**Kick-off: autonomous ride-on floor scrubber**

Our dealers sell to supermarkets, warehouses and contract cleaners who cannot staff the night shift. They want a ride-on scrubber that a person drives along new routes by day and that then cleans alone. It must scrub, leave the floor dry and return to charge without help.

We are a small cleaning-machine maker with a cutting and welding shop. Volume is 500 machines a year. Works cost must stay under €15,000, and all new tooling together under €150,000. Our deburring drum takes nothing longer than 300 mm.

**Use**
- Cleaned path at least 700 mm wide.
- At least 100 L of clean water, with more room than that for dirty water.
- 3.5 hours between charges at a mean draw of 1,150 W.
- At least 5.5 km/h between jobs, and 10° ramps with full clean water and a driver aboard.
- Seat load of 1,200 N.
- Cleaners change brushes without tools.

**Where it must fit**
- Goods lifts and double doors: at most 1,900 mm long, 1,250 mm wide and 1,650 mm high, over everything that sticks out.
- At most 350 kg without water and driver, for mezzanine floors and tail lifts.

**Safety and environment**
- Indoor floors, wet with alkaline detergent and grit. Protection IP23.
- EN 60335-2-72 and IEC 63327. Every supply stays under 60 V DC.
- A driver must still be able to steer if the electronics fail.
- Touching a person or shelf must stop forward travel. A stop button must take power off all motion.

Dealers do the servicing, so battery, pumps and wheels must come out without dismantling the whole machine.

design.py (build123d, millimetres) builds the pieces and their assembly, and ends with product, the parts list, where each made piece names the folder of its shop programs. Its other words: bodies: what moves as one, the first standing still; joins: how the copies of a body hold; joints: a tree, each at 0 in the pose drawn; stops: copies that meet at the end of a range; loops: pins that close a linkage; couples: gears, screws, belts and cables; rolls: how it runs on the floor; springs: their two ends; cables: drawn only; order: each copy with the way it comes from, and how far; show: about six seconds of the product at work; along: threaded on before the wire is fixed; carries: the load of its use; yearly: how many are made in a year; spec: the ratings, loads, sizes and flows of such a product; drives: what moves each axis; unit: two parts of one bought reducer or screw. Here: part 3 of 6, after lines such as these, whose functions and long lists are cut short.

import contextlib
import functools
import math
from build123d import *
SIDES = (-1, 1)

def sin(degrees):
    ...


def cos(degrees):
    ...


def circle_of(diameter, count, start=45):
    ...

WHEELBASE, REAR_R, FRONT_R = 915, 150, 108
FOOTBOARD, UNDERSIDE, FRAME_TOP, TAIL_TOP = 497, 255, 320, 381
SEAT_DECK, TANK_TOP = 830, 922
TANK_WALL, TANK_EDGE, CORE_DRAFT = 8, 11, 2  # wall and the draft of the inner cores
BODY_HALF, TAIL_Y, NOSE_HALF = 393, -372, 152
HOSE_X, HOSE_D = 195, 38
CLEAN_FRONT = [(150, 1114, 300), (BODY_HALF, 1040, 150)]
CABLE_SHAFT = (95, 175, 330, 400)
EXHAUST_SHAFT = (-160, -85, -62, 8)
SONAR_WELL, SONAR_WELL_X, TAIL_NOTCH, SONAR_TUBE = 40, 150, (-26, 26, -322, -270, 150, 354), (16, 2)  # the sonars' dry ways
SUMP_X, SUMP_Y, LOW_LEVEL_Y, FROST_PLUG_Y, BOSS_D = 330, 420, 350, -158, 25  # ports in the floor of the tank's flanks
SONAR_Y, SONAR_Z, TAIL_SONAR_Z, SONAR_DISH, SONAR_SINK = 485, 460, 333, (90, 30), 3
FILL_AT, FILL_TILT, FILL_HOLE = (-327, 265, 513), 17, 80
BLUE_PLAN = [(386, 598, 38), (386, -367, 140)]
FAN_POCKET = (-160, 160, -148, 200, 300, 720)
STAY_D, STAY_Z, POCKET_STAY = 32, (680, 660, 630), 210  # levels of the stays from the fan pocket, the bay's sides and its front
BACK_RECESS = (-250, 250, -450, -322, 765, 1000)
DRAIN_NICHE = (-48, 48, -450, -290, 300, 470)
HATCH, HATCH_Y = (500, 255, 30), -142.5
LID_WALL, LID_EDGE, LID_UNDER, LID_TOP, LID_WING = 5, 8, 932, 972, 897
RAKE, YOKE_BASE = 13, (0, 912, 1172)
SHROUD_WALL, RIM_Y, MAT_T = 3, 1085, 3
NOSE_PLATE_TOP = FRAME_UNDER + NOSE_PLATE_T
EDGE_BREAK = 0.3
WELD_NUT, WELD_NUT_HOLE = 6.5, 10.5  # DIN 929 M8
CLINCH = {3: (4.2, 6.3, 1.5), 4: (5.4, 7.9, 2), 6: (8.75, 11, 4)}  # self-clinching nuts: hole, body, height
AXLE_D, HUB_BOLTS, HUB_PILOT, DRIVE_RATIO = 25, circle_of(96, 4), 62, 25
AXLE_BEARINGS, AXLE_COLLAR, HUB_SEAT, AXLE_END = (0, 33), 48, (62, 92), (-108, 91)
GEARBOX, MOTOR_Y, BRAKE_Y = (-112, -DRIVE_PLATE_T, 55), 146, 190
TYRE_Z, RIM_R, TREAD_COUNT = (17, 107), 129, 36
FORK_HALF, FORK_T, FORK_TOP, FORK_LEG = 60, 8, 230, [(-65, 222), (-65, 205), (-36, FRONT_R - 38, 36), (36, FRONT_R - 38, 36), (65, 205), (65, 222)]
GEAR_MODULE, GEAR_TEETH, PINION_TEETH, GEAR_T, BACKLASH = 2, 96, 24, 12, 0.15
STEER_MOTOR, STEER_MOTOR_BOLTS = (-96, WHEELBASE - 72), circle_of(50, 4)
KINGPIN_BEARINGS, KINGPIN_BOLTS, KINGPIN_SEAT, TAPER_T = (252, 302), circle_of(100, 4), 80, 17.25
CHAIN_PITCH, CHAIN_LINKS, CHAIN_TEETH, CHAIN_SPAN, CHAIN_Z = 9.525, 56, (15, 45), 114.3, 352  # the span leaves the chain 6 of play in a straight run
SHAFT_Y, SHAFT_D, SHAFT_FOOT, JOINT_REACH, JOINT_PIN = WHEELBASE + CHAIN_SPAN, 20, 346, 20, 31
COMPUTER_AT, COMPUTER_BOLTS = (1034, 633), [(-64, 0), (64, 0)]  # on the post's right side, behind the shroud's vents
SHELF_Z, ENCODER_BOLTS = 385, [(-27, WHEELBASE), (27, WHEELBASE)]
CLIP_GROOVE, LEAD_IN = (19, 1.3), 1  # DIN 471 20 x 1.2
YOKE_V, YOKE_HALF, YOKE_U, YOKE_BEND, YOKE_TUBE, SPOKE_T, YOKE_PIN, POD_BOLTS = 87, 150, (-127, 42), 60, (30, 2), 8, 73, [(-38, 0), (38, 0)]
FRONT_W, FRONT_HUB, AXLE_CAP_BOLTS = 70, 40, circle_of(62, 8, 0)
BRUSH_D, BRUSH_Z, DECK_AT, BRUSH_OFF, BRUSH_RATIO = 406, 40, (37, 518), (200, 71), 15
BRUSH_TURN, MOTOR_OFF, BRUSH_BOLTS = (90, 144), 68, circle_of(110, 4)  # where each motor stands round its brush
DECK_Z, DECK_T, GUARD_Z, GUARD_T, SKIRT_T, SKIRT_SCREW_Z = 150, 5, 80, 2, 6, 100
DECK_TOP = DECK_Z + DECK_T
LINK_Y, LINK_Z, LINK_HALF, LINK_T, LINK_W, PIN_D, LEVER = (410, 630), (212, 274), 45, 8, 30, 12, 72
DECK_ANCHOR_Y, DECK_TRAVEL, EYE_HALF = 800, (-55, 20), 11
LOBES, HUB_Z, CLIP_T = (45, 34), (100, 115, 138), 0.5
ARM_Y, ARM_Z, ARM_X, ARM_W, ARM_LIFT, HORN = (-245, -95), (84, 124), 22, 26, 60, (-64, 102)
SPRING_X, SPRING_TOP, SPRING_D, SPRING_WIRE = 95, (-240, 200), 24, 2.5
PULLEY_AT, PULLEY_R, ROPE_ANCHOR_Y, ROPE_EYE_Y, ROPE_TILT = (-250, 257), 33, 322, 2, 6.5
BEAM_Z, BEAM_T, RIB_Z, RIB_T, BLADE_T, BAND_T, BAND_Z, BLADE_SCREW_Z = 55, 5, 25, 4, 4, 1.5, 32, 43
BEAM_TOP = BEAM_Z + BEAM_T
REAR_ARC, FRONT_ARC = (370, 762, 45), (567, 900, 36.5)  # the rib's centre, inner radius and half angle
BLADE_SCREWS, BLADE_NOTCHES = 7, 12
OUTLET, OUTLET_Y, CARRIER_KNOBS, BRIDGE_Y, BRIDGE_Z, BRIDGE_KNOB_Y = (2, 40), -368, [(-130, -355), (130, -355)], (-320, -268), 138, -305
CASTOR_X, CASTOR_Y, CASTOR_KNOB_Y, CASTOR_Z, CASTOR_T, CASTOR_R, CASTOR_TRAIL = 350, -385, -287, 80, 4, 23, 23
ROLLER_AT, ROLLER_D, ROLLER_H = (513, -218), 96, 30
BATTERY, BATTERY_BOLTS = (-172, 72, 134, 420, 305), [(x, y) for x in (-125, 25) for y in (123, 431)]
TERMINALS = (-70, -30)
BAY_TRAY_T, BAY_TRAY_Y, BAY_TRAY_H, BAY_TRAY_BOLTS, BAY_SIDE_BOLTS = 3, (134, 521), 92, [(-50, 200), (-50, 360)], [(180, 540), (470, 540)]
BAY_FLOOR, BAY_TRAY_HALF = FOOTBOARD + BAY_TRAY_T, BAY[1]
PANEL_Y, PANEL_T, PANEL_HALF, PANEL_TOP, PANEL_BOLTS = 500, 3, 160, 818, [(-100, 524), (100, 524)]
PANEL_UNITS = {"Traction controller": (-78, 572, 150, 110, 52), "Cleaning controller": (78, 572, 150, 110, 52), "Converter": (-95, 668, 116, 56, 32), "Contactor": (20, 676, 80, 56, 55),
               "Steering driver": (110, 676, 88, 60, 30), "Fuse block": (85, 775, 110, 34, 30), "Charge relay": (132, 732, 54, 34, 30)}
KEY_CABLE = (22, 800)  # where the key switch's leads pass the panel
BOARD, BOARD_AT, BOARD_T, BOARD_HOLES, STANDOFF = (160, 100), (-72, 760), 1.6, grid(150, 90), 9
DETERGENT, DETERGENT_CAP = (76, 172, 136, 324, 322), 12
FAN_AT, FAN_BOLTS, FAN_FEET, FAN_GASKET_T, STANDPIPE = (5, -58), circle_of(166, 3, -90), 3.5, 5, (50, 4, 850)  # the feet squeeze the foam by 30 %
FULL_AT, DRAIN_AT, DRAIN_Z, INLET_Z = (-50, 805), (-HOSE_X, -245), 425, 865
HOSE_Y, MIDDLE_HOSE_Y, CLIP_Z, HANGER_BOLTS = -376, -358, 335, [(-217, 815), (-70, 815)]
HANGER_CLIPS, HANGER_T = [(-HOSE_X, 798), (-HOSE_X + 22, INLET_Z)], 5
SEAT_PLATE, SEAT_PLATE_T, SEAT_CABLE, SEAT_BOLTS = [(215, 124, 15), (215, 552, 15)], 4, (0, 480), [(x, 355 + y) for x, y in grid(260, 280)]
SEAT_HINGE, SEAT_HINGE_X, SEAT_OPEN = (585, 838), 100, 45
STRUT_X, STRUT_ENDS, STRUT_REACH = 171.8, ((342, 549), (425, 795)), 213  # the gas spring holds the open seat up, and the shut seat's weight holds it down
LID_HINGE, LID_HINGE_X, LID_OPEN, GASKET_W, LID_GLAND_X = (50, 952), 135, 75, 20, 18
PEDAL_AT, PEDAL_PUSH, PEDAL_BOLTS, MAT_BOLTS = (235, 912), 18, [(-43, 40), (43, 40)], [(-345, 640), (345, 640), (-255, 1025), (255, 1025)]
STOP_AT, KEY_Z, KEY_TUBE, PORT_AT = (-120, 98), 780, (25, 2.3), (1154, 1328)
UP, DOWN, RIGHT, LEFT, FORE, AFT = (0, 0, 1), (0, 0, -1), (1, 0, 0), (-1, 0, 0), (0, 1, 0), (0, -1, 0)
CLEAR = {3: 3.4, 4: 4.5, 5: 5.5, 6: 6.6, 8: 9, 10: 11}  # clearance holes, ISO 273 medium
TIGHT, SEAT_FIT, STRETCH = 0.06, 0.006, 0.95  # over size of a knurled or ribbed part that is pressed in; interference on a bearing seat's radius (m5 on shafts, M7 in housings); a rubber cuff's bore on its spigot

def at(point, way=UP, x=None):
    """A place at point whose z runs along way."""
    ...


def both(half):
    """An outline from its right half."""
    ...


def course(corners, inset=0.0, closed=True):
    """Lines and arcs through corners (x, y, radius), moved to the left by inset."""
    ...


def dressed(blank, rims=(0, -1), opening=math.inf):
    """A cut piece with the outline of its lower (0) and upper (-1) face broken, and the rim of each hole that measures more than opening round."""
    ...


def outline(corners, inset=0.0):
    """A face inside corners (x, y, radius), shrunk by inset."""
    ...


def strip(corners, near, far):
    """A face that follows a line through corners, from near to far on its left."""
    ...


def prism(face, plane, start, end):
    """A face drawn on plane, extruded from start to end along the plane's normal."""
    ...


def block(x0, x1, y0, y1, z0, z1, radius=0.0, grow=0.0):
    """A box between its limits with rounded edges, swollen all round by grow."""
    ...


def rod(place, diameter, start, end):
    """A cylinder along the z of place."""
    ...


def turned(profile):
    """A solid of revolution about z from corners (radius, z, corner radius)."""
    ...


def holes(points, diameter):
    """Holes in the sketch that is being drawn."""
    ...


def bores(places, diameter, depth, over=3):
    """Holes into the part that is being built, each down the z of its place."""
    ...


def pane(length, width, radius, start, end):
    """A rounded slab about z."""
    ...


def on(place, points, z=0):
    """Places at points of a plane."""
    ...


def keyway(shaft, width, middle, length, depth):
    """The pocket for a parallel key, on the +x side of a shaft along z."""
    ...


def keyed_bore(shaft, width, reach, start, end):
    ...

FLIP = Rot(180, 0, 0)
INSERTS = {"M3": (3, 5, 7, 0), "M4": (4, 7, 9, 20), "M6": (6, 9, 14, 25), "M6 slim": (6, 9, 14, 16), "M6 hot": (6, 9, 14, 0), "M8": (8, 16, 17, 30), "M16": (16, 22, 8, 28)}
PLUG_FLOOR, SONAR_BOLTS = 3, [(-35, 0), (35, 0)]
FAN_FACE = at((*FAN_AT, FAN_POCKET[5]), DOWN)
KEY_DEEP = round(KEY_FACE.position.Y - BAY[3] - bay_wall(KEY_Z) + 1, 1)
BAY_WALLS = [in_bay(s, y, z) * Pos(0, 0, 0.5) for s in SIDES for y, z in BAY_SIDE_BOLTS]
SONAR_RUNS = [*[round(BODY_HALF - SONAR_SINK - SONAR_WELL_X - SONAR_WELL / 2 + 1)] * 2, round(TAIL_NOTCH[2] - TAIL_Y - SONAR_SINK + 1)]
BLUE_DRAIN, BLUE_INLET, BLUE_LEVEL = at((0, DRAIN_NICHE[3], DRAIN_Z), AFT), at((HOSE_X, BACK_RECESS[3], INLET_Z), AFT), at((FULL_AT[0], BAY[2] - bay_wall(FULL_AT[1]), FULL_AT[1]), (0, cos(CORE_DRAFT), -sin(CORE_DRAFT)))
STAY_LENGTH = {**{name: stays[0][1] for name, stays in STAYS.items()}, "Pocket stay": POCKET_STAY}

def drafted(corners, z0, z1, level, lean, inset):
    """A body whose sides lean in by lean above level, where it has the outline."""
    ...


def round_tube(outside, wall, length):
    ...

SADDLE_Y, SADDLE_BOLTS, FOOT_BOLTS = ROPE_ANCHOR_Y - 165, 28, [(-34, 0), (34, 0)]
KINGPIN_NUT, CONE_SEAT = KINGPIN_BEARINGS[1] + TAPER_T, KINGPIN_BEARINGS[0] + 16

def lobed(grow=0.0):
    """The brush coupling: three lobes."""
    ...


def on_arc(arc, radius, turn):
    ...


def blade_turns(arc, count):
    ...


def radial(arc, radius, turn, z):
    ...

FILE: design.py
# rolled strips: arc, inner radius, thickness, lower edge, size of the screw holes
STRIPS = {"Rear rib": (REAR_ARC, REAR_ARC[1], RIB_T, RIB_Z, 4), "Rear blade": (REAR_ARC, REAR_ARC[1] + RIB_T, BLADE_T, 0, 5), "Rear band": (REAR_ARC, REAR_ARC[1] + RIB_T + BLADE_T, BAND_T, BAND_Z, CLEAR[4]),
          "Front rib": (FRONT_ARC, FRONT_ARC[1], RIB_T, RIB_Z, 4), "Front blade": (FRONT_ARC, FRONT_ARC[1] - BLADE_T, BLADE_T, 0, 5), "Front band": (FRONT_ARC, FRONT_ARC[1] - BLADE_T - BAND_T, BAND_T, BAND_Z, CLEAR[4])}
NOTCH = (6, 10)  # lets the water under the front blade

def rolled_strip(name):
    arc, radius, thick, lower, hole = STRIPS[name]
    with BuildPart() as piece:
        with BuildSketch(Plane.XY.offset(lower)):
            with BuildLine():
                ends = [ThreePointArc(*[on_arc(arc, r, k * arc[2]) for k in (-1, 0, 1)]) for r in (radius, radius + thick)]
                Line(ends[0] @ 0, ends[1] @ 0)
                Line(ends[0] @ 1, ends[1] @ 1)
            make_face()
        extrude(amount=BEAM_Z - lower, dir=UP)
        bores([radial(arc, radius + thick, turn, BLADE_SCREW_Z) for turn in blade_turns(arc, BLADE_SCREWS)], hole, thick + 1)
        if name == "Front blade":
            add([radial(arc, radius, turn, 0) * block(-NOTCH[0] / 2, NOTCH[0] / 2, -NOTCH[1], NOTCH[1], -1, thick + 1) for turn in blade_turns(arc, BLADE_NOTCHES)], mode=Mode.SUBTRACT)
    return piece.part


def make_rear_rib():
    return dressed(rolled_strip("Rear rib"), rims=[0])  # the upper edge is welded


def make_rear_blade():
    return rolled_strip("Rear blade")


def make_rear_band():
    return dressed(rolled_strip("Rear band"))


def make_front_rib():
    return dressed(rolled_strip("Front rib"), rims=[0])  # the upper edge is welded


def make_front_blade():
    return rolled_strip("Front blade")


def make_front_band():
    return dressed(rolled_strip("Front band"))


def make_squeegee_outlet():
    return round_tube(HOSE_D, *OUTLET)


def make_castor_bracket():
    with BuildPart() as bracket:
        with BuildSketch(Plane.YZ):
            add(strip([(CASTOR_Y - 16, CASTOR_Z), (-342, CASTOR_Z, CASTOR_T), (-342, BEAM_TOP, 2 * CASTOR_T), (CASTOR_KNOB_Y + 20, BEAM_TOP)], 0, CASTOR_T))
        extrude(amount=18, both=True)
        bores([Pos(0, y, CASTOR_Z + CASTOR_T) for y in (CASTOR_Y, CASTOR_KNOB_Y)], CLEAR[8], 30)
    return bracket.part


# ---------------------------------------------------------------- battery bay, seat plate, mat and gaskets
DETERGENT_BOLTS = [(DETERGENT[0] + 15, DETERGENT[3] + 9), (DETERGENT[0] + 15, DETERGENT[2] - 9)]


def make_battery_tray():
    half, (rear, front), t = BAY_TRAY_HALF, BAY_TRAY_Y, BAY_TRAY_T
    with BuildPart() as tray:
        with BuildSketch(Plane.XZ.offset(-front)):
            add(strip([(-half, BAY_TRAY_H), (-half, 0, 2 * t), (half, 0, 2 * t), (half, BAY_TRAY_H)], 0, t))
        extrude(amount=front - rear)
        ends = tray.edges().group_by(Axis.Y)
        chamfer([*ends[0], *ends[-1], *tray.edges().filter_by(Axis.Y).group_by(Axis.Z)[-1]], EDGE_BREAK)
        for tongue in ([(-145, rear - 22, 8), (105, rear - 22, 8), (105, rear + 5), (-145, rear + 5)], both([(PANEL_HALF, front - 5), (PANEL_HALF, front + 18, 8)])):  # under the battery and the panel
            add(dressed(prism(outline(tongue), Plane.XY, 0, t)))
        add(Pos(sum(CABLE_SHAFT[:2]) / 2 - 2, sum(CABLE_SHAFT[2:]) / 2) * pane(72, 66, 10, -1, t + 1), mode=Mode.SUBTRACT)
        bores(on(Pos(), BATTERY_BOLTS + BAY_TRAY_BOLTS, t), CLEAR[8], t + 1)
        bores(on(Pos(), PANEL_BOLTS, t), CLEAR[6], t + 1)
        bores(on(Pos(), DETERGENT_BOLTS, t), 4, t + 1)
        bores([at((half, y, z - FOOTBOARD), RIGHT) for y, z in BAY_SIDE_BOLTS], 13, 2 * half + 1)  # wide, for the moulding's scatter
        bores(on(Pos(), [(s * SONAR_WELL_X, SONAR_Y - 4) for s in SIDES], t), 24, t + 1)
    return tray.part


PANEL_FACE = at((0, PANEL_Y, 0), AFT)


def unit_screws(name):
    _, _, width, height, _ = PANEL_UNITS[name]
    return [(s * (width / 2 - 6), s * (height / 2 - 8)) for s in SIDES]


def make_electrical_panel():
    with BuildPart() as panel:
        with BuildSketch(Plane.YZ):
            add(strip([(PANEL_Y, PANEL_TOP), (PANEL_Y, BAY_FLOOR, 2.5 * PANEL_T), (PANEL_Y + 38, BAY_FLOOR)], 0, PANEL_T))
        extrude(amount=PANEL_HALF, both=True)
        ends, level = panel.edges().group_by(Axis.X), panel.edges().filter_by(Axis.X)
        chamfer([*ends[0], *ends[-1], *level.group_by(Axis.Z)[-1], *level.group_by(Axis.Y)[-1]], EDGE_BREAK)
        bores(on(Pos(), PANEL_BOLTS, BAY_FLOOR + PANEL_T), CLEAR[6], PANEL_T + 1)
        bores([p for name, (x, z, *_) in PANEL_UNITS.items() for p in on(PANEL_FACE * Pos(x, z), unit_screws(name))], CLINCH[4][0], PANEL_T + 1)
        bores(on(PANEL_FACE * Pos(*BOARD_AT), BOARD_HOLES), CLINCH[3][0], PANEL_T + 1)
        bores([PANEL_FACE * Pos(*KEY_CABLE)], 12, PANEL_T + 1)
    return panel.part


def make_control_board():
    with BuildPart() as board:
        with BuildSketch():
            Rectangle(*BOARD)
            holes(BOARD_HOLES, 3.2)
        extrude(amount=BOARD_T)
    return board.part


SEAT_LEAF_BOLTS = [(-26, -52), (-9, -52)]


def make_seat_plate():
    with BuildPart() as plate:
        with BuildSketch():
            add(outline(both(SEAT_PLATE)))
            holes(SEAT_BOLTS, CLEAR[8])
            holes([(s * SEAT_HINGE_X + x, SEAT_HINGE[0] + y) for s in SIDES for x, y in SEAT_LEAF_BOLTS], CLINCH[6][0])
            holes([SEAT_CABLE], 12)
        extrude(amount=SEAT_PLATE_T)
    return dressed(plate.part)


def make_strut_lug():
    y, z = STRUT_ENDS[1]
    with BuildPart() as lug:
        with BuildSketch():
            add(outline([(y - 20, SEAT_DECK), (y - 11, z - 11, 9), (y + 11, z - 11, 9), (y + 20, SEAT_DECK)]))
        extrude(amount=BAY_TRAY_T)
    return lug.part


def make_floor_mat():
    with BuildPart() as mat:
        with BuildSketch():
            add(outline(both([*CLEAN_FRONT, (BODY_HALF, BLUE_PLAN[0][1] - 12)]), TANK_EDGE + 3))
            add(outline(both([(84, 992, 10), (130, 1060), (NOSE_HALF + 1, RIM_Y - 2), (NOSE_HALF + 1, 1200)])), mode=Mode.SUBTRACT)
            with Locations((PEDAL_AT[0], PEDAL_AT[1] + 41.5)):  # the pedal stands on the tank itself
                RectangleRounded(80, 111, 3, mode=Mode.SUBTRACT)
            with Locations((PEDAL_AT[0], PEDAL_AT[1] + PEDAL_BOLTS[0][1])):
                RectangleRounded(106, 28, 10, mode=Mode.SUBTRACT)
            holes(MAT_BOLTS, 7)
        extrude(amount=MAT_T)
    return mat.part


def make_fan_gasket():
    with BuildPart() as gasket:
        with BuildSketch():
            Circle(66)
            holes([(0, 0)], STANDPIPE[0] - 4)
        extrude(amount=FAN_GASKET_T)
    return gasket.part


def make_standpipe():
    return round_tube(*STANDPIPE[:2], STANDPIPE[2] - FAN_POCKET[5])


def make_key_tube():
    """Welded into both walls, it leads the key switch dry through the recovery tank."""
    return round_tube(*KEY_TUBE, KEY_DEEP)


def make_stay(name):
    return simple(rod(Pos(), STAY_D, 0, STAY_LENGTH[name]))


def make_side_sonar_tube():
    """Welded into both walls, it leads a sonar's cable dry through the clean tank."""
    return round_tube(*SONAR_TUBE, SONAR_RUNS[0])


def make_tail_sonar_tube():
    return round_tube(*SONAR_TUBE, SONAR_RUNS[2])


def make_hose_hanger():
    """Drawn in the rear view: it carries the clips of both drain hoses."""
    (left, z), (right, _) = HANGER_BOLTS
    with BuildPart() as hanger:
        with BuildSketch():
            add(outline([(left - 13, z - 28, 5), (-HOSE_X + 22, z - 28, 5), (-HOSE_X + 22, z - 11, 5), (right + 12, z - 11, 8), (right + 12, z + 11, 8), (-HOSE_X + 42, z + 11, 5), (-HOSE_X + 42, INLET_Z + 14, 5), (left - 13, INLET_Z + 14, 5)]))
            holes(HANGER_BOLTS, CLEAR[6])
            holes(HANGER_CLIPS, 4)
        extrude(amount=HANGER_T)
    return hanger.part


# ---------------------------------------------------------------- standard parts
CAP_HEADS = {3: (5.5, 3, 2.5), 4: (7, 4, 3), 5: (8.5, 5, 4), 6: (10, 6, 5), 8: (13, 8, 6), 10: (16, 10, 8)}  # diameter, height, key
BUTTON_HEADS = {3: (5.7, 1.65, 2), 4: (7.6, 2.2, 2.5), 5: (9.5, 2.75, 3), 6: (10.5, 3.3, 4), 8: (14, 4.4, 5), 10: (17.5, 5.5, 6)}
BEARINGS = {"6004": (20, 27, 42, 12), "6204": (20, 28.6, 47, 14), "6205": (25, 33.6, 52, 15)}  # bore, over the inner ring, outside, width
PLAY = 0.03  # between a bought part and what slides in it


def shank(d, length):
    return [(0, -length), (0.42 * d, -length), (d / 2, 0.08 * d - length), (d / 2, 0)]


def hexagon(across, start, end):
    return prism(outline(circle_of(across / cos(30), 6, 0)), Plane.XY, start, end)


def ring(bore, outside, start, end):
    return turned([(bore / 2, start), (outside / 2, start), (outside / 2, end), (bore / 2, end)])


def simple(*solids, less=()):
    """A bought part from its plain shapes."""
    with BuildPart() as part:
        add(list(solids))
        if less:
            add(list(less), mode=Mode.SUBTRACT)
    return part.part


def make_cap_screw(d, length):
    head, high, key = CAP_HEADS[d]
    return simple(turned([*shank(d, length), (head / 2, 0), (head / 2, 0.9 * high), (head / 2 - 0.1 * high, high), (0, high)]), less=[hexagon(key, 0.45 * high, high)])


def make_button_screw(d, length):
    head, high, key = BUTTON_HEADS[d]
    return simple(turned([*shank(d, length), (head / 2, 0), (head / 2, 0.2 * high), (0.4 * head, 0.65 * high), (0.27 * head, high), (0, high)]), less=[hexagon(key, 0.35 * high, high)])


def make_countersunk_screw(d, length):
    return simple(turned([*shank(d, length)[:3], (d / 2, -0.62 * d), (1.12 * d, 0), (0, 0)]), less=[hexagon(0.625 * d, -0.45 * d, 0)])


def make_set_screw(d, length):
    return simple(turned([*shank(d, length), (0, 0)]), less=[hexagon(d / 2, -3, 0)])


def make_hex_screw(d, length):
    return simple(turned([*shank(d, length), (0, 0)]), hexagon(13, 0, 5.3))


def make_shoulder_screw():
    return simple(turned([*shank(8, 12), (5 - PLAY, 0), (5 - PLAY, ROLLER_H + 2), (8, ROLLER_H + 2), (8, ROLLER_H + 9), (0, ROLLER_H + 9)]), less=[hexagon(5, ROLLER_H + 5, ROLLER_H + 9)])


def make_nut(d, across, high):
    return simple(hexagon(across, 0, high), less=[rod(Pos(), d, 0, high)])


def make_stop_nut():
    return simple(hexagon(7, 0, 3.2), ring(4, 6.6, 3.2, 5), less=[rod(Pos(), 4, 0, 3.2)])


def make_lock_nut_m6():
    return simple(hexagon(10, 0, 5.2), ring(6, 9, 5.2, 7), less=[rod(Pos(), 6, 0, 5.2)])


def make_weld_nut():
    return simple(hexagon(14, 0, WELD_NUT), rod(Pos(), WELD_NUT_HOLE - 0.2, -0.9, 0), less=[rod(Pos(), 8, -1, WELD_NUT)])


def make_clinch_nut(d):
    hole, body, high = CLINCH[d]
    return simple(ring(d, hole, -0.9, 0), ring(d, body, 0, high))


def make_clinch_stud():
    return simple(turned([(0, 0), (2, 0), (2, 11.5), (1.55, 12), (0, 12)]))


def make_limiter():
    return simple(ring(6.4, 8.8, -SHROUD_WALL, 0), ring(6.4, 12, 0, 1.2))


def make_lock_nut():
    return simple(ring(30, 38, 0, 2), ring(30, 45, 2, 7), less=[Rot(0, 0, 90 * k) * block(20.5, 25, -2.5, 2.5, 0, 7) for k in range(4)])


def make_washer(bore, outside, thick):
    return simple(ring(bore, outside, 0, thick))


def make_e_clip(groove, outside, thick):
    return simple(ring(groove, outside, 0, thick), less=[block(0, outside, -0.42 * groove, 0.42 * groove, 0, thick)])


TRAY_SHIM = BAY_WALLS[-1].position.X - BAY_TRAY_HALF


def make_tray_shim():
    """It fills the play between the battery tray and the recovery tank, and is peeled to suit the bay's measured width."""
    return simple(ring(9, 24, 0, TRAY_SHIM))


def make_circlip():
    return simple(ring(23.9, 30, 0, 1.2), less=[block(0, 20, -1.5, 1.5, 0, 1.2)])


def make_shaft_circlip():
    """DIN 471 20 x 1.2, as it sits in its groove."""
    inner, back, lug, gap, hole = CLIP_GROOVE[0] / 2, 2.6, 4, 3.6, 2
    across = (gap + lug) / 2
    with BuildPart() as clip:
        with BuildSketch() as flat:
            with Locations((0, 0.2 * back)):
                Circle(inner + 0.8 * back)
            with Locations(*[(s * across, -0.6 * inner) for s in SIDES]):
                Rectangle(lug, inner + lug, align=(Align.CENTER, Align.MAX))
            Circle(inner + lug, mode=Mode.INTERSECT)
            Circle(inner, mode=Mode.SUBTRACT)
            Rectangle(gap, inner + 2 * lug, align=(Align.CENTER, Align.MAX), mode=Mode.SUBTRACT)
            fillet(flat.vertices(), 0.15 * back)
            holes([(s * across, -math.sqrt((inner + lug - hole) ** 2 - across ** 2)) for s in SIDES], hole)
        extrude(amount=1.2)
    return clip.part


def make_dowel(length):
    return simple(turned([(0, 0), (2.4, 0), (3, 0.6), (3, length - 0.6), (2.4, length), (0, length)]))


def make_key(width, high, length):
    return simple(pane(length, width, width / 2, 0, high))


def make_insert(size):
    d, outside, length, plug = INSERTS[size]
    return simple(rod(Pos(), outside + TIGHT * (not plug), -length, 0), less=[rod(Pos(), d, (d < 16) - length, 0)])


def make_insert_plug(size):
    d, outside, length, plug = INSERTS[size]
    return simple(rod(Pos(), plug, -length - PLUG_FLOOR * (d < 16), 0), less=[rod(Pos(), outside, -length, 0)])


def make_standoff():
    return simple(ring(3, CLINCH[3][0], 0, PANEL_T + STANDOFF))


def make_bush(bore, length):
    return simple(ring(bore, bore + 2 + TIGHT / 2, 1 - length, 0), ring(bore, bore + 8, 0, 0.9))


def make_inner_ring(size):
    bore, over, _, width = BEARINGS[size]
    return simple(ring(bore, over, 0, width))


def make_outer_ring(size):
    _, over, outside, width = BEARINGS[size]
    return simple(ring(over + 0.6, outside, 0, width))


def make_taper_cup():
    return simple(turned([(24.7, 0), (31, 0, 1), (31, 14), (28.2, 14)]))


def make_taper_cone():
    return simple(turned([(15, 1.25), (20, 1.25), (24.9, 1.25), (27.95, 13.6), (21.5, 14.5), (21.5, TAPER_T), (15, TAPER_T, 1)]))


def make_shaft_seal(shaft, seat, width):
    """Its lip is at the end z = 0, toward the grease."""
    r, outside = shaft / 2, seat / 2
    return simple(turned([(outside, 0), (outside, width), (r + 0.6, width), (r - 0.2, 2), (r + 2.5, 2), (r + 3, width - 2), (outside - 2, width - 2), (outside - 2, 0)]))


def make_grease_nipple():
    return simple(turned([*shank(6, 5.5), (2, 0), (2, 6), (3.2, 7.5), (2, 10), (0, 10)]), hexagon(7, 0, 3))


def star(seat):
    """The head of a star knob."""
    head = turned([(0, 0), (seat / 2, 0), (seat / 2, 9), (20, 11), (20, 22, 2), (0, 22)])
    return head.cut(*[rod(Pos(x, y), 13, 8, 23) for x, y in circle_of(42, 6, 0)])


def make_star_screw(length):
    return simple(star(16), turned([*shank(8, length), (0, 0)]))


def make_star_nut():
    return simple(star(16), less=[rod(Pos(), 8, 0, 14), rod(Pos(), CLEAR[8], 14, 22)])


# ---------------------------------------------------------------- gearmotors and actuators, about their output
DRIVE_AXIS = at((0, 0, -68), FORE)  # the motor's, square to the axle
BRUSH_AXIS, BRUSH_CASE, BRUSH_MOTOR, BRUSH_KEY = Pos(MOTOR_OFF, 0), DECK_TOP + 35, (110, 320), (120, 25)
STEER_CASE, STEER_KEY = (62, 62, 170), (FORK_TOP + 6 - NOSE_PLATE_TOP, 12)  # diameter, gearbox, whole length


def stator(outside, bore, start, end):
    """Stack and windings."""
    return turned([(bore / 2 + 3, start - 7, 2), (outside / 2 - 6, start - 7, 2), (outside / 2 - 6, start), (outside / 2, start), (outside / 2, end), (outside / 2 - 6, end), (outside / 2 - 6, end + 7, 2),
                   (bore / 2 + 3, end + 7, 2), (bore / 2 + 3, end), (bore / 2, end), (bore / 2, start), (bore / 2 + 3, start)])


def make_drive_case():
    inner, outer, half = GEARBOX
    return simple(block(-half, half, -half, half + 4, inner, outer, 6), DRIVE_AXIS * turned([(0, half), (52, half), (59, half + 7), (59, MOTOR_Y), (0, MOTOR_Y)]),
                  less=[rod(Pos(), 100, inner + 10, outer - 18), rod(Pos(), 40 + 2 * PLAY, inner, outer), rod(DRIVE_AXIS, 108, half + 10, MOTOR_Y - 6), rod(DRIVE_AXIS, 25, 40, half + 10), rod(DRIVE_AXIS, 16 + 2 * PLAY, 40, MOTOR_Y),
                        *[rod(Pos(x, y), 8, outer - 16, outer) for x, y in HUB_BOLTS]])


def make_drive_stator():
    return simple(DRIVE_AXIS * stator(108, 62, 74, 131))


def make_drive_rotor():
    return simple(rod(DRIVE_AXIS, 24, 26, 64), rod(DRIVE_AXIS, 16, 26, BRAKE_Y), rod(DRIVE_AXIS, 61, 74, 131))


def make_drive_output():
    return simple(rod(Pos(), 40, GEARBOX[0] + 2, -1.2), rod(Pos(), 94, -55, -43), less=[keyed_bore(AXLE_D + PLAY, 8, 15.8, GEARBOX[0], 0)])


def make_drive_brake():
    """Its lever, pulled forward, latches the brake open, so that the machine can be pushed."""
    return simple(DRIVE_AXIS * turned([(9, MOTOR_Y), (59, MOTOR_Y), (59, BRAKE_Y, 6), (9, BRAKE_Y)]), Pos(0, BRAKE_Y - 14, -68) * turned([(0, 56), (4, 56), (4, 84), (7, 86), (7, 100, 3), (0, 100)]))


def make_drive_encoder():
    return simple(DRIVE_AXIS * turned([(0, BRAKE_Y + 1), (10, BRAKE_Y + 1), (10, BRAKE_Y), (23, BRAKE_Y), (23, BRAKE_Y + 10, 3), (0, BRAKE_Y + 10)]))


def make_brush_case():
    across, top = BRUSH_MOTOR
    return simple(rod(Pos(), 130, DECK_TOP, BRUSH_CASE - 12), rod(Pos(), 112, DECK_TOP, BRUSH_CASE), rod(BRUSH_AXIS, across - 10, DECK_TOP, BRUSH_CASE), rod(Pos(), 60, DECK_Z, DECK_TOP),
                  BRUSH_AXIS * turned([(0, BRUSH_CASE), (across / 2, BRUSH_CASE), (across / 2, top, 8), (0, top)]),
                  less=[rod(Pos(), 104, DECK_TOP + 15, BRUSH_CASE - 5), rod(BRUSH_AXIS, 40, DECK_TOP + 15, BRUSH_CASE - 5), rod(Pos(), 25 + 2 * PLAY, DECK_Z, BRUSH_CASE - 5), rod(BRUSH_AXIS, 15 + 2 * PLAY, DECK_TOP + 15, top - 3),
                        rod(BRUSH_AXIS, across - 8, BRUSH_CASE + 10, top - 12), *[rod(Pos(x, y), 8, DECK_TOP, DECK_TOP + 13) for x, y in BRUSH_BOLTS]])


def make_brush_stator():
    return simple(BRUSH_AXIS * stator(BRUSH_MOTOR[0] - 8, 58, BRUSH_CASE + 25, BRUSH_MOTOR[1] - 30))


def make_brush_rotor():
    return simple(rod(BRUSH_AXIS, 32, DECK_TOP + 16, BRUSH_CASE - 6), rod(BRUSH_AXIS, 15, DECK_TOP + 16, BRUSH_MOTOR[1] - 4), rod(BRUSH_AXIS, 57, BRUSH_CASE + 25, BRUSH_MOTOR[1] - 30))


def make_brush_output():
    return simple(rod(Pos(), 20 - PLAY, HUB_Z[0] + 1, HUB_Z[2]), rod(Pos(), 25, HUB_Z[2], BRUSH_CASE - 6), rod(Pos(), 102, DECK_TOP + 16, BRUSH_CASE - 6), less=[keyway(20, 6, *BRUSH_KEY, 3.5), rod(Pos(), 8, HUB_Z[0], HUB_Z[0] + 22)])


def make_steering_case():
    across, gears, whole = STEER_CASE
    return simple(turned([(0, -2), (18, -2), (18, 0), (across / 2, 0), (across / 2, gears), (across / 2 - 1, gears), (across / 2 - 1, whole, 3), (0, whole)]),
                  less=[rod(Pos(), 17 + 2 * PLAY, -2, 20), rod(Pos(), 50, 20, gears - 6), rod(Pos(), 8 + 2 * PLAY, 20, whole - 3), rod(Pos(), 55, gears + 4, whole - 14), *[rod(Pos(x, y), 5, 0, 10) for x, y in STEER_MOTOR_BOLTS]])


def make_steering_stator():
    return simple(stator(55, 30, STEER_CASE[1] + 14, STEER_CASE[2] - 24))


def make_steering_rotor():
    return simple(rod(Pos(), 14, 26, 52), rod(Pos(), 8, 41, STEER_CASE[2] - 4), rod(Pos(), 29, STEER_CASE[1] + 14, STEER_CASE[2] - 24))


def make_steering_output():
    end = FORK_TOP - 0.5 - NOSE_PLATE_TOP
    return simple(rod(Pos(), 14 - PLAY, end, 0), rod(Pos(), 17, end + GEAR_T + 1.5, 21), rod(Pos(), 48, 21, 40), less=[keyway(14, 5, *STEER_KEY, 3), rod(Pos(), 5, end, end + 13), rod(Pos(), 15, 25, 40)])


def make_encoder_case():
    return simple(pane(66, 40, 8, 0, 3), turned([(0, 3), (21, 3), (21, 22, 2), (0, 22)]), less=[rod(Pos(), 18 + 2 * PLAY, 0, 22), *[rod(Pos(x, 0), CLEAR[4], 0, 3) for x, _ in ENCODER_BOLTS]])


ENCODER_SCREW = at((12, 0, 26.5), RIGHT)


def make_encoder_hub():
    return simple(ring(12 + PLAY, 18, 1, 22.5), ring(12 + PLAY, 26, 22.5, 30.5), less=[rod(ENCODER_SCREW, 4, -10, 2)])


def eye(z):
    """An actuator's end, whose pin lies along x."""
    return rod(at((0, 0, z), RIGHT), 24, 0.3 - EYE_HALF, EYE_HALF - 0.3)


def pin_hole(z, d=PIN_D):
    return rod(at((0, 0, z), RIGHT), d + 2 * PLAY, -30, 30)


def make_actuator_case(tube):
    """The rear pin is the origin."""
    return simple(eye(0), block(0.3 - EYE_HALF, EYE_HALF - 0.3, -10, 10, 0, 32), block(-18, 52, -18, 18, 30, 56, 6), rod(Pos(), 33, 50, tube), Pos(35, 0) * turned([(0, 50), (17, 50), (17, 118, 3), (0, 118)]), less=[pin_hole(0), rod(Pos(), 20 + 2 * PLAY, 40, tube)])


def make_actuator_rod(start, centres):
    return simple(rod(Pos(), 20, start, centres - 6), eye(centres), less=[pin_hole(centres)])


ROPE_STUD, ROPE_STOP = 45, 8  # lengths of the rope's swaged ends


def make_rope_actuator_rod(start):
    return simple(rod(Pos(), 20, start, ROPE_ACTUATOR), less=[rod(Pos(), 8, ROPE_ACTUATOR - 16, ROPE_ACTUATOR)])


def make_rope_stud():
    """It screws into the actuator's rod; the rope leaves along z."""
    return simple(turned([*shank(8, 12), (0, 0)]), hexagon(10, 0, 6), rod(Pos(), 7, 6, ROPE_STUD))


def make_rope_stop():
    return simple(ring(3, 8, 0, ROPE_STOP))


DECK_ACTUATOR, ROPE_ACTUATOR = DECK_ANCHOR_Y - LINK_Y[1], ROPE_ANCHOR_Y - ROPE_EYE_Y  # pin to pin, and rear pin to the rod's end, as drawn


# ---------------------------------------------------------------- steering parts
CHAIN_R = [CHAIN_PITCH / 2 / sin(180 / n) for n in CHAIN_TEETH]
SPROCKET_HUBS = [(SHAFT_D, 6, 12.8, 34, 22.35), (25, 8, 15.8, 56, CHAIN_Z - KINGPIN_NUT - 9)]  # bore, keyway, its reach, hub, its end
SET_SCREW_Z = 11


def make_sprocket(k):
    (bore, key, reach, hub, end), r = SPROCKET_HUBS[k], CHAIN_R[k]
    with BuildPart() as wheel:
        with BuildSketch():
            Circle(r + 1.9)
            holes(circle_of(2 * r, CHAIN_TEETH[k], 0), 6.5)
        extrude(amount=2.65, both=True)
        add(rod(Pos(), hub, 0, end))
        add([keyed_bore(bore + PLAY, key, reach, -3, end), rod(at((0, 0, SET_SCREW_Z), FORE), 6, 0, hub)], mode=Mode.SUBTRACT)
    return wheel.part


def make_chain():
    """Its side plates, drawn as two bands that the rollers of the straight runs join; the large sprocket is the origin."""
    small, large = CHAIN_R
    lean = math.degrees(math.asin((large - small) / CHAIN_SPAN))

    def loop(grow):
        ends = [[(s * (r + grow) * cos(lean), y + (r + grow) * sin(lean)) for s in SIDES] for r, y in ((large, 0), (small, CHAIN_SPAN))]
        return Face(Wire([Edge.make_three_point_arc(ends[0][0], (0, -large - grow), ends[0][1]), Edge.make_line(ends[0][1], ends[1][1]),
                          Edge.make_three_point_arc(ends[1][1], (0, CHAIN_SPAN + small + grow), ends[1][0]), Edge.make_line(ends[1][0], ends[0][0])]))
    with BuildPart() as chain:
        add([prism(loop(4.1) - loop(-4.1), Plane.XY, s * 2.86, s * 5.4) for s in SIDES])
        add(prism(loop(4.1) - loop(1.95), Plane.XY, -3, 3))
        add([rod(Pos(s * (large * cos(lean) - k * CHAIN_PITCH * sin(lean)), large * sin(lean) + k * CHAIN_PITCH * cos(lean)), 6.35, -3, 3) for s in SIDES for k in range(3, 10)])
    return chain.part


def make_joint_fork():
    """Half of a universal joint: its hub points down from the cross, whose pin lies along x."""
    return simple(rod(Pos(), 32, -2 * JOINT_REACH - 2, 7), less=[block(-10.5, 10.5, -20, 20, -13, 8), *[block(-20, 20, s * 7, s * 20, -13, 8) for s in SIDES], rod(Pos(), SHAFT_D + PLAY, -50, -JOINT_REACH), pin_hole(0, 7), pin_hole(-JOINT_PIN, 6 - 2 * PLAY)])


def make_joint_cross():
    return simple(block(-7, 7, -7, 7, -6, 6, 2), rod(at((0, 0, 0), RIGHT), 7, -14, 14), rod(at((0, 0, 0), (0, cos(RAKE), sin(RAKE))), 7, -14, 14))


def make_switch_pod():
    """Horn pad and the two switch bars on the yoke's spoke."""
    plan = both([(50, -36, 12), (46, 38, 12)])
    with BuildPart() as pod:
        add(drafted(plan, 0, 26, 0, 8, 0))
        fillet(pod.edges().group_by(Axis.Z)[-1], 6)
        with BuildPart(mode=Mode.SUBTRACT):  # the seam under the horn pad
            add(block(-60, 60, -50, 50, 14, 15.2))
            add(prism(outline(plan, 3.5), Plane.XY, 0, 26), mode=Mode.SUBTRACT)
        add([block(s * 40, s * 132, -16, 28, 0, 11, 3) for s in SIDES])
        add([rod(Pos(s * x, 6), 16, 10, 13.5) for s in SIDES for x in (76, 106)])
        bores(on(FLIP, POD_BOLTS), 5, 10)
    return pod.part


def make_rim_plug():
    bore = YOKE_TUBE[0] / 2 - YOKE_TUBE[1] + 0.3
    return simple(turned([(0, -14), (bore - 1, -14), (bore, -12), (bore, 0), (YOKE_TUBE[0] / 2, 0), (YOKE_TUBE[0] / 2, 16, 13), (0, 16)]))


# ---------------------------------------------------------------- wheels, brushes and rollers
def make_rear_tyre():
    near, far = TYRE_Z
    with BuildPart() as tyre:
        add(turned([(RIM_R, near), (REAR_R, near, 7), (REAR_R, far, 7), (RIM_R, far)]))
        add([Rot(0, 0, 360 * (k + (s + 1) / 4) / TREAD_COUNT) * Pos(REAR_R, 0, (near + far) / 2 + s * 28) * Rot(s * 32, 0, 0) * block(-4, 4, -3.5, 3.5, -26, 26) for s in SIDES for k in range(TREAD_COUNT)], mode=Mode.SUBTRACT)
    return tyre.part


def make_rear_wheel():
    near, far = TYRE_Z
    with BuildPart() as wheel:
        add(turned([(0, HUB_SEAT[0]), (30, HUB_SEAT[0]), (34, 84), (RIM_R - 7, 80), (RIM_R - 5, near + 2), (RIM_R, near + 2), (RIM_R, far + 1, 1.5), (RIM_R - 8, far + 1, 2), (RIM_R - 22, 93, 12), (34, 102, 3), (27, 102), (27, HUB_SEAT[1]), (0, HUB_SEAT[1])]))
        with BuildSketch(Plane.XY.offset(90)):  # six swept spokes stand a little out of the dish
            with PolarLocations(0, 6):
                add(strip([(30, -6), (52, -8, 16), (66, 12, 30), (108, 22)], -1.2, 1.2))
        extrude(amount=14)
        add(turned([(34, 103.5), (RIM_R - 22, 94.5), (RIM_R - 18, 96.2), (RIM_R - 14, far + 2), (27, far + 2), (27, 102), (34, 102)]), mode=Mode.SUBTRACT)
        add(keyed_bore(AXLE_D + PLAY, 8, 15.8, *HUB_SEAT), mode=Mode.SUBTRACT)
    return wheel.part


def make_hub_cap():
    return simple(turned([(24, 94), (26.5, 94), (27.4, 96), (27.4, 102), (30, 102), (30, 108, 3), (20, 111, 30), (0, 111), (0, 108.5), (20, 108.5), (24, 106)]))


def make_front_tyre():
    return simple(turned([(FRONT_R - 17, -FRONT_W / 2), (FRONT_R, -FRONT_W / 2, 8), (FRONT_R, FRONT_W / 2, 8), (FRONT_R - 17, FRONT_W / 2)]))


def make_front_wheel():
    half = [(19, FRONT_HUB - 14.1), (23.5 - SEAT_FIT, FRONT_HUB - 14.1), (23.5 - SEAT_FIT, FRONT_HUB), (33, FRONT_HUB), (36, 14, 6), (FRONT_R - 27, 14, 6), (FRONT_R - 24, FRONT_W / 2), (FRONT_R - 17, FRONT_W / 2)]
    return simple(turned([*half, *[(r, -z, *rest) for r, z, *rest in reversed(half)]]))


GIMBAL_Z, GIMBAL_TILT, GIMBAL_R = 104, 3, (56, 59, 68, 71, 80)  # its pins' level; socket, ring inside and outside, the disc's hub inside and outside
GIMBAL_PINS = [at((0, 0, GIMBAL_Z), way) for way in (RIGHT, FORE)]


def make_brush_socket():
    with BuildPart() as socket:
        add([ring(44, 2 * GIMBAL_R[0], GUARD_Z + 12, HUB_Z[1]), *[rod(GIMBAL_PINS[0], 8, s * (GIMBAL_R[0] - 2), s * GIMBAL_R[2]) for s in SIDES], *[rod(GIMBAL_PINS[0], 13, s * (GIMBAL_R[0] - 2), s * (GIMBAL_R[1] - 0.6)) for s in SIDES]])
        add(prism(lobed(0.3), Plane.XY, HUB_Z[0], HUB_Z[1]), mode=Mode.SUBTRACT)
        add([ring(44, 2 * LOBES[0] + 3, HUB_Z[0] - CLIP_T, HUB_Z[0]), *[Rot(0, 0, 120 * k) * block(LOBES[0] - 1, LOBES[0] + 5, -6.5, 6.5, HUB_Z[0], HUB_Z[1]) for k in range(3)]], mode=Mode.SUBTRACT)
    return socket.part


def make_brush_gimbal():
    """The ring between socket and disc: it passes the torque on, and lets the disc lie flat on the floor."""
    return simple(ring(2 * GIMBAL_R[1], 2 * GIMBAL_R[2], GIMBAL_Z - 9, GIMBAL_Z + 9), *[rod(GIMBAL_PINS[1], 8, s * (GIMBAL_R[2] - 2), s * GIMBAL_R[4]) for s in SIDES],
                  *[rod(GIMBAL_PINS[1], 13, s * (GIMBAL_R[2] - 2), s * (GIMBAL_R[3] - 0.6)) for s in SIDES], less=[rod(GIMBAL_PINS[0], 8.2, -80, 80)])

def make_brush_disc():
    *_, bore, hub = GIMBAL_R
    with BuildPart() as disc:
        add(turned([(bore, GUARD_Z + 8), (BRUSH_D / 2 - 9, GUARD_Z + 8), (BRUSH_D / 2 - 9, GUARD_Z), (BRUSH_D / 2 - 6, GUARD_Z), (BRUSH_D / 2 - 6, HUB_Z[0], 4), (hub + 1, HUB_Z[0]), (hub, HUB_Z[1] - 2), (bore, HUB_Z[1] - 2)]))
        add(rod(GIMBAL_PINS[1], 8.2, -hub - 2, hub + 2), mode=Mode.SUBTRACT)
        add(ring(208, 216, HUB_Z[0], HUB_Z[0] + 12))  # the rim catches the nozzle's water, and the holes pass it to the floor
        bores(on(Pos(), circle_of(186, 12, 15), HUB_Z[0]), 20, 13)
    return disc.part


def make_brush_clip():
    """Three spring fingers catch 0.8 over the hub: 47 N to push the brush on, 80 N to pull it off."""
    back, foot = LOBES[0] + 0.3 + CLIP_T, HUB_Z[0] - CLIP_T
    finger = strip([(back, foot), (back, HUB_Z[1] + 0.2), (back - 1, HUB_Z[1] + 1.2), (back + 0.7, HUB_Z[1] + 5)], 0, CLIP_T)
    return simple(ring(48, 2 * back + 1, foot, HUB_Z[0]), *[Rot(0, 0, 120 * k) * prism(finger, Plane.XZ, -6, 6) for k in range(3)])


def make_brush_bristles():
    return simple(turned([(105, BRUSH_Z), (BRUSH_D / 2, BRUSH_Z), (BRUSH_D / 2 - 9, GUARD_Z), (BRUSH_D / 2 - 9, GUARD_Z + 8), (110, GUARD_Z + 8)]))


def make_skirt(path, screws):
    """A strip brush in its channel, bent to lie inside a guard."""
    with BuildPart() as skirt:
        add(prism(strip(path, -GUARD_T - SKIRT_T, -GUARD_T), Plane.XY, BRUSH_Z, SKIRT_SCREW_Z + 10))
        bores(screws, 4, GUARD_T + SKIRT_T + 1)
    return skirt.part


def make_roller():
    r = ROLLER_D / 2
    return simple(turned([(5, 0), (10, 0), (10, 1), (r, 1, 4), (r, ROLLER_H + 1, 4), (r - 8, ROLLER_H + 1), (r - 9, ROLLER_H - 1), (11, ROLLER_H - 1), (10, ROLLER_H + 1.5), (5, ROLLER_H + 1.5)]))


CASTOR_HEAD = 2 * CASTOR_R + 4


def make_castor_stem():
    return simple(turned([(0, CASTOR_HEAD + 3.1), (13, CASTOR_HEAD + 3.1), (13, CASTOR_HEAD + 7), (7, CASTOR_HEAD + 9), (7, CASTOR_HEAD + 14), (4, CASTOR_HEAD + 14), (4, CASTOR_Z + 14), (0, CASTOR_Z + 14)]),
                  rod(Pos(), 8, CASTOR_HEAD - 0.1, CASTOR_HEAD + 4), rod(Pos(), 12, CASTOR_HEAD - 2, CASTOR_HEAD - 0.1))


def make_castor_fork():
    with BuildPart() as fork:
        add(prism(outline([(14, CASTOR_HEAD + 3), (-16, CASTOR_HEAD + 3, 4), (-CASTOR_TRAIL - 9, CASTOR_R - 8, 7), (-CASTOR_TRAIL + 7, CASTOR_R - 8, 7), (14, CASTOR_HEAD - 6)]), Plane.YZ, -13, 13))
        add([block(-11, 11, -50, 50, 0, CASTOR_HEAD), rod(Pos(), 8 + 2 * PLAY, CASTOR_HEAD, CASTOR_Z)], mode=Mode.SUBTRACT)
        add(rod(at((0, -CASTOR_TRAIL, CASTOR_R), RIGHT), 6, -14, 14))
    return fork.part


def make_castor_wheel():
    return simple(turned([(3 + PLAY, -10.5), (7, -10.5), (7, -9), (CASTOR_R, -9, 5), (CASTOR_R, 9, 5), (7, 9), (7, 10.5), (3 + PLAY, 10.5)]))


SPRING_RUN = Vector(0, SPRING_TOP[0] - HORN[0], SPRING_TOP[1] - HORN[1])


def make_tension_spring():
    """From its peg, along z, to the hole in its tab."""
    r, wire = (SPRING_D - SPRING_WIRE) / 2, SPRING_WIRE / 2
    first, last = r - 5 - wire, SPRING_RUN.length - 4 + wire - r  # middles of the hooks
    with BuildPart() as spring:
        add(ring(2 * (r - wire), SPRING_D, first + r - 2, last - r + 2))
        add([at((0, 0, first), RIGHT, UP) * Solid.make_torus(r, wire, major_angle=290), at((0, 0, last), FORE, DOWN) * Solid.make_torus(r, wire, major_angle=290)])
        add([rod(at((0, 0, z), way), SPRING_WIRE + 0.2, -r, r) for z, way in ((first + r - 0.3, FORE), (last - r + 0.3, RIGHT))])
    return spring.part


# ---------------------------------------------------------------- hoses and plumbing
HOSE_BORE, HOSE_RIB, CUFF_D = 32, 9, 46
LEFT_CUFF, MIDDLE_CUFF, SUCTION_ENDS, DRAIN_RUN_Z = (750, 835), (-127, -233), (790, 268), 273


def hose(corners, plane):
    """Ribbed hose through corners on a plane."""
    path = plane.location * course(corners, closed=False)
    count = 2 * round(path.length / HOSE_RIB)
    stations = [Plane(path @ (k / count), x_dir=plane.z_dir, z_dir=path % (k / count)) for k in range(count + 1)]
    outside = Solid.make_loft([Wire.make_circle(HOSE_D / 2 - 2.5 * (k % 2), p) for k, p in enumerate(stations)], ruled=True)
    return outside.cut(Solid.sweep(Face(Wire.make_circle(HOSE_BORE / 2 - 2, stations[0])), path))


def elbow(corners, plane, outside, bore):
    path = plane.location * course(corners, closed=False)
    start = Plane(path @ 0, z_dir=path % 0)
    return Solid.sweep(Face(Wire.make_circle(outside / 2, start), [Wire.make_circle(bore / 2, start)]), path)


def drain_cuff(length, collar):
    """A soft cuff with its collar, a seam and its plug, up z from the hose's end."""
    r, seam = CUFF_D / 2, length - 34
    return turned([(HOSE_BORE / 2 - 2, 0), (r - 2, 0), (r - 2, 14), (r + collar, 14), (r + collar, 19), (r, 19), (r, seam - 1.5), (r - 2, seam), (r, seam + 1.5), (r, length - 8), (r + 1, length - 8), (r + 1, length, 2),
                   (0, length), (0, length - 6), (HOSE_BORE / 2 - 2, length - 6)])


def make_clean_drain_hose():
    plane, (low, high), y = Plane.YZ.offset(-HOSE_X), LEFT_CUFF, DRAIN_AT[1]
    loop = [(HOSE_Y - CUFF_D / 2 + 1, high - 5), (HOSE_Y - 42, high - 5, 8), (HOSE_Y - 42, low + 6, 8), (HOSE_Y - CUFF_D / 2 + 3, low + 6)]
    return simple(elbow([(y, FRAME_TOP - 3), (y, DRAIN_RUN_Z, 24), (y - 40, DRAIN_RUN_Z)], plane, 42, HOSE_BORE * STRETCH), hose([(y - 39, DRAIN_RUN_Z), (HOSE_Y, DRAIN_RUN_Z, 36), (HOSE_Y, low)], plane),
                  Pos(-HOSE_X, HOSE_Y, low) * drain_cuff(high - low, 1), prism(strip(loop, -1, 1), plane, -5, 5))


def make_dirty_drain_hose():
    start, end = MIDDLE_CUFF
    return simple(BLUE_DRAIN * ring(HOSE_BORE * STRETCH, 42, 3, 26), hose([(DRAIN_NICHE[3] - 25, DRAIN_Z), (MIDDLE_HOSE_Y, DRAIN_Z, 40), (MIDDLE_HOSE_Y, 700)], Plane.YZ),
                  hose([(0, 700), (0, INLET_Z, 50), (start, INLET_Z)], Plane.XZ.offset(-MIDDLE_HOSE_Y)), at((start, MIDDLE_HOSE_Y, INLET_Z), LEFT) * drain_cuff(start - end, 5))


def make_suction_hose():
    plane, (high, low), y = Plane.YZ.offset(HOSE_X), SUCTION_ENDS, BACK_RECESS[3]
    return simple(BLUE_INLET * ring(HOSE_BORE, 41.2, -26, 0), elbow([(y, INLET_Z), (HOSE_Y, INLET_Z, 26), (HOSE_Y, high)], plane, 44, HOSE_BORE), hose([(HOSE_Y, high), (HOSE_Y, low)], plane))


ELBOW_Z, ELBOW_X, ELBOW_D = 152, 62, 48


def make_squeegee_elbow():
    return simple(elbow([(0, BEAM_TOP + 10), (0, ELBOW_Z, 30), (ELBOW_X, ELBOW_Z)], Plane.XZ, ELBOW_D, HOSE_D * STRETCH))


EXHAUST_RUN = Vector(sum(EXHAUST_SHAFT[:2]) / 2, sum(EXHAUST_SHAFT[2:]) / 2) - Vector(FAN_AT)
EXHAUST_PORT = at((*FAN_AT, FAN_POCKET[5] - FAN_FEET - 68), EXHAUST_RUN)


def make_exhaust_hose():
    """Leads the fan's wet air past the battery bay, down the shaft in the clean tank."""
    plane = Plane(EXHAUST_PORT.position, x_dir=EXHAUST_RUN, z_dir=EXHAUST_RUN.cross(Vector(UP)))
    return simple(elbow([(82, 0), (EXHAUST_RUN.length, 0, 26), (EXHAUST_RUN.length, -310)], plane, 42, HOSE_D * STRETCH))


def make_hose_clamp(grips):
    r = grips / 2
    return simple(ring(grips, grips + 1.4, -4.5, 4.5), block(-9, 9, r + 0.2, r + 8, -6, 6, 2), rod(at((9, r + 4, 0), RIGHT), 7, 0, 6))


def make_hose_clip(grips, stand):
    """It holds a hose along y, whose near side is stand from the wall."""
    middle = at((0, 0, stand + grips / 2), FORE)
    return simple(rod(middle, grips + 5, -8, 8), block(-8, 8, -8, 8, 0, stand + 4),
                  less=[rod(middle, grips, -8, 8), block(-0.4 * grips, 0.4 * grips, -8, 8, stand + grips / 2, stand + grips + 5), turned([(0, 0), (2.25, 0), (2.25, 1.27), (4.48, 3.5), (4.48, stand + 9), (0, stand + 9)])])


def make_debris_basket():
    """Its round hole sits on the suction hose's spigot."""
    return simple(block(-52, 48, -80, 36, -118, -14, 6), less=[block(-50, 46, -78, 40, -116, -16, 5), rod(Pos(), 40, -20, 0), *[block(x - 2, x + 2, -81, -30, -119, -40) for x in range(-38, 39, 10)]])


FLOAT_R, FLOAT_X, FLOAT_DROP = 27, -72, 105


def make_float_cage():
    """A hood on the standpipe, with the ball's cage hanging beside it; the air enters above the ball and drops 16 Pa, and the ball takes 100 to lift."""
    bore, top, cage = STANDPIPE[0], 52, Pos(FLOAT_X, 0)
    return simple(rod(Pos(), bore + 12, -20, top), rod(cage, 64, -FLOAT_DROP - 3, top), block(FLOAT_X, 0, -26, 26, 8, top),
                  less=[rod(Pos(), bore + 6, -20, 0), rod(Pos(), bore - 8, 0, top - 3), block(FLOAT_X, 0, -21, 21, 11, top - 3), rod(cage, 42, -10, top - 3), rod(cage, 58, -FLOAT_DROP, 0),
                        *[cage * Rot(0, 0, turn) * block(-40, 40, -11, 11, -FLOAT_DROP, -4) for turn in (30, 90, 150)]])


def make_float_cuff():
    return simple(ring(STANDPIPE[0] - 1, STANDPIPE[0] + 6, -20, 0))


FLOAT_RISE = FLOAT_DROP - FLOAT_R - math.sqrt(FLOAT_R ** 2 - 21 ** 2)


def make_float_ball():
    return simple(Pos(FLOAT_X, 0, FLOAT_R - FLOAT_DROP) * Solid.make_sphere(FLOAT_R))


def make_lid_seal():
    """Edge trim that grips the hatch's rim; the lid squeezes its sponge bead by 26 %."""
    rim = lambda grow, start, end: pane(HATCH[0] + 2 * grow, HATCH[1] + 2 * grow, HATCH[2] + grow, start, end)
    return simple(rim(GASKET_W - 5, 0, LID_UNDER - TANK_TOP + 3.5), rim(0, -TANK_WALL, 0), rim(4, -TANK_WALL - 2, -TANK_WALL), less=[rim(-5, -20, 20)])


def make_push_seal(hole, bore, wall):
    """A rubber ring that its hole squeezes by 13 %, with a lip behind the wall."""
    over = 0.15 * (hole - bore)
    return simple(ring(bore, hole + over, -wall - 0.4, 0), ring(bore, hole + 2 * over, -wall - 2, -wall - 0.4))


def make_tank_boss():
    return simple(ring(16, BOSS_D, -TANK_WALL, 0), ring(16, 34, 0, 2))


def make_frost_plug():
    return simple(rod(Pos(), 16, -10, 0), rod(Pos(), 22, 0, 3), less=[hexagon(8, -4, 3)])


def make_outlet_elbow():
    """Its tube leaves along x."""
    return simple(rod(Pos(), 16, -10, 0), hexagon(20, 0, 4), rod(Pos(), 16, 4, 20), rod(at((0, 0, 12), RIGHT), 15, 0, 22), less=[rod(Pos(), 10, -10, 16), rod(at((0, 0, 12), RIGHT), 8, 0, 22)])


def make_low_level_switch():
    return simple(rod(Pos(), 16, -10, 0), hexagon(20, 0, 7), rod(Pos(), 6, -52, 0), rod(Pos(), 13, -46, -22))


def make_level_switch():
    return simple(rod(Pos(), 12, -12, 0), hexagon(26, 0, 7), rod(Pos(), 8, -60, 0), rod(Pos(), 18, -52, -28))


def make_filler_neck():
    return simple(ring(FILL_HOLE - 8, FILL_HOLE, -TANK_WALL, 3), ring(FILL_HOLE - 8, FILL_HOLE + 16, 0, 3), ring(FILL_HOLE - 8, FILL_HOLE + 6, 3, 24))


def make_filler_cap():
    return simple(turned([(FILL_HOLE / 2 + 3, 6), (52, 6), (52, 30, 3), (44, 36, 10), (0, 38), (0, 24), (FILL_HOLE / 2 + 3, 24)]), less=[rod(Pos(x, y), 9, 6, 27) for x, y in circle_of(109, 20)])


def foot():
    return pane(80, 30, 5, 0, 3).cut(*[rod(Pos(x, y), CLEAR[4], 0, 3) for x, y in FOOT_BOLTS])


def make_water_pump():
    return simple(foot(), rod(at((0, 0, 26), FORE), 48, -50, 28), block(-25, 25, 28, 62, 2, 51, 5), rod(at((0, 62, 26), FORE), 12, 0, 10), rod(at((25, 45, 16), RIGHT), 12, 0, 10))


def make_solenoid_valve():
    return simple(foot(), block(-16, 16, -18, 18, 3, 28, 2), rod(Pos(), 28, 28, 50), *[rod(at((s * 7, 0, 16), FORE), 12, 0, 28) for s in SIDES], rod(at((0, 0, 16), LEFT), 12, -20, 26))


def make_dosing_pump():
    return simple(foot(), block(-22, 22, -22, 22, 3, 45, 4), rod(at((0, 0, 24), FORE), 28, -50, 0), *[rod(at((s * 10, 22, 24), FORE), 6, 0, 8) for s in SIDES])


def make_strainer_valve():
    """It takes the left flank's water in beside its outlet, and its bowl unscrews downward."""
    ports = [at((0, y, 16), RIGHT) for y in (-9, 9)]
    return simple(rod(Pos(), 20, -TANK_WALL, 0), hexagon(30, 0, 8), rod(Pos(), 38, 8, 46), *[rod(port, 14, 0, 28) for port in ports], block(-4, 4, -50, -17, 12, 16),
                  less=[rod(Pos(), 12, -TANK_WALL, 10), rod(Pos(), 30, 10, 42), *[rod(port, 8, 0, 28) for port in ports]])


def make_nozzle():
    return simple(rod(Pos(), 12, -14, 0), hexagon(17, 0, 6), rod(Pos(), 14, 6, 20), less=[rod(Pos(), 7, -14, 20)])


def make_detergent_tank():
    x0, x1, y0, y1, high = DETERGENT
    shoulder = high - DETERGENT_CAP
    return simple(block(x0, x1, y0, y1, 0, shoulder, 10), rod(Pos((x0 + x1) / 2, y0 + 40), 50, shoulder - 5, high), *[Pos(x, y) * pane(20, 28, 4, 0, 3.5) for x, y in DETERGENT_BOLTS], block(x0 + 5, x0 + 25, y0, y1, 0, 12),
                  less=[block(x0, x1, y0, y1, 0, shoulder, 10, -2.5), *[rod(Pos(x, y), CLEAR[4], 0, 3.5) for x, y in DETERGENT_BOLTS]])


FAN_D, FAN_H, FAN_SEAT = 145, (92, 198), FAN_FACE * Pos(0, 0, FAN_FEET)


def make_fan_case():
    """Its inlet, behind a finger guard, is the origin; z points away from the tank."""
    (stages, whole), port = FAN_H, FAN_SEAT.inverse() * EXHAUST_PORT
    guard = [Pos(x, 0) * pane(8, length, 3, 0, 2) for x, length in ((-15, 26), (-5, 42), (5, 42), (15, 26))]
    return simple(turned([(0, 0), (FAN_D / 2, 0, 5), (FAN_D / 2, stages, 5), (48, stages), (48, whole, 8), (0, whole)]), *[Rot(0, 0, 120 * k - 90) * Pos(76, 0) * pane(36, 24, 8, 0, 5) for k in range(3)],
                  *[rod(Pos(x, y), 16, -FAN_FEET, 0) for x, y in FAN_BOLTS], rod(port, HOSE_D, 60, 100),
                  less=[*guard, rod(Pos(), FAN_D - 4, 2, stages - 3), rod(Pos(), 88, stages + 6, whole - 8), rod(Pos(), 10 + 2 * PLAY, stages - 3, whole - 3), rod(port, HOSE_D - 4, 60, 100),
                        *[rod(Pos(x, y), CLEAR[6], -FAN_FEET, 5) for x, y in FAN_BOLTS]])


def make_fan_stator():
    return simple(stator(88, 46, FAN_H[0] + 20, FAN_H[1] - 22))


def make_fan_rotor():
    return simple(rod(Pos(), 10, 8, FAN_H[1] - 4), rod(Pos(), 45, FAN_H[0] + 20, FAN_H[1] - 22), *[rod(Pos(), 126, z, z + 8) for z in (10, 36, 62)])


# ---------------------------------------------------------------- electrics
def make_battery():
    x0, x1, y0, y1, high = BATTERY
    return simple(block(x0, x1, y0, y1, 8, high, 5), *[block(x - 15, x + 15, y0 - 21, y1 + 21, 0, 8.5) for x, _ in BATTERY_BOLTS[::2]], *[rod(at((x, y1, high - 30), FORE), 22, 0, 10) for x in TERMINALS],
                  less=[rod(Pos(x, y), CLEAR[8], 0, 9) for x, y in BATTERY_BOLTS])


def make_panel_unit(name):
    _, _, width, height, depth = PANEL_UNITS[name]
    return simple(pane(width, height, 3, 0, 3), pane(width - 24, height, 3, 3, depth), less=[rod(Pos(x, y), CLEAR[4], 0, 3) for x, y in unit_screws(name)])


def make_computer():
    """Its fan blows into the fins."""
    return simple(pane(138, 72, 4, 0, 3), pane(118, 72, 4, 3, 36), pane(60, 60, 4, 36, 46),
                  less=[*[rod(Pos(x, 0), CLEAR[4], 0, 3) for x, _ in COMPUTER_BOLTS], *[block(-70, 70, y - 2.5, y + 2.5, 24, 36) for y in range(-24, 25, 8)], ring(26, 57, 36, 46)])
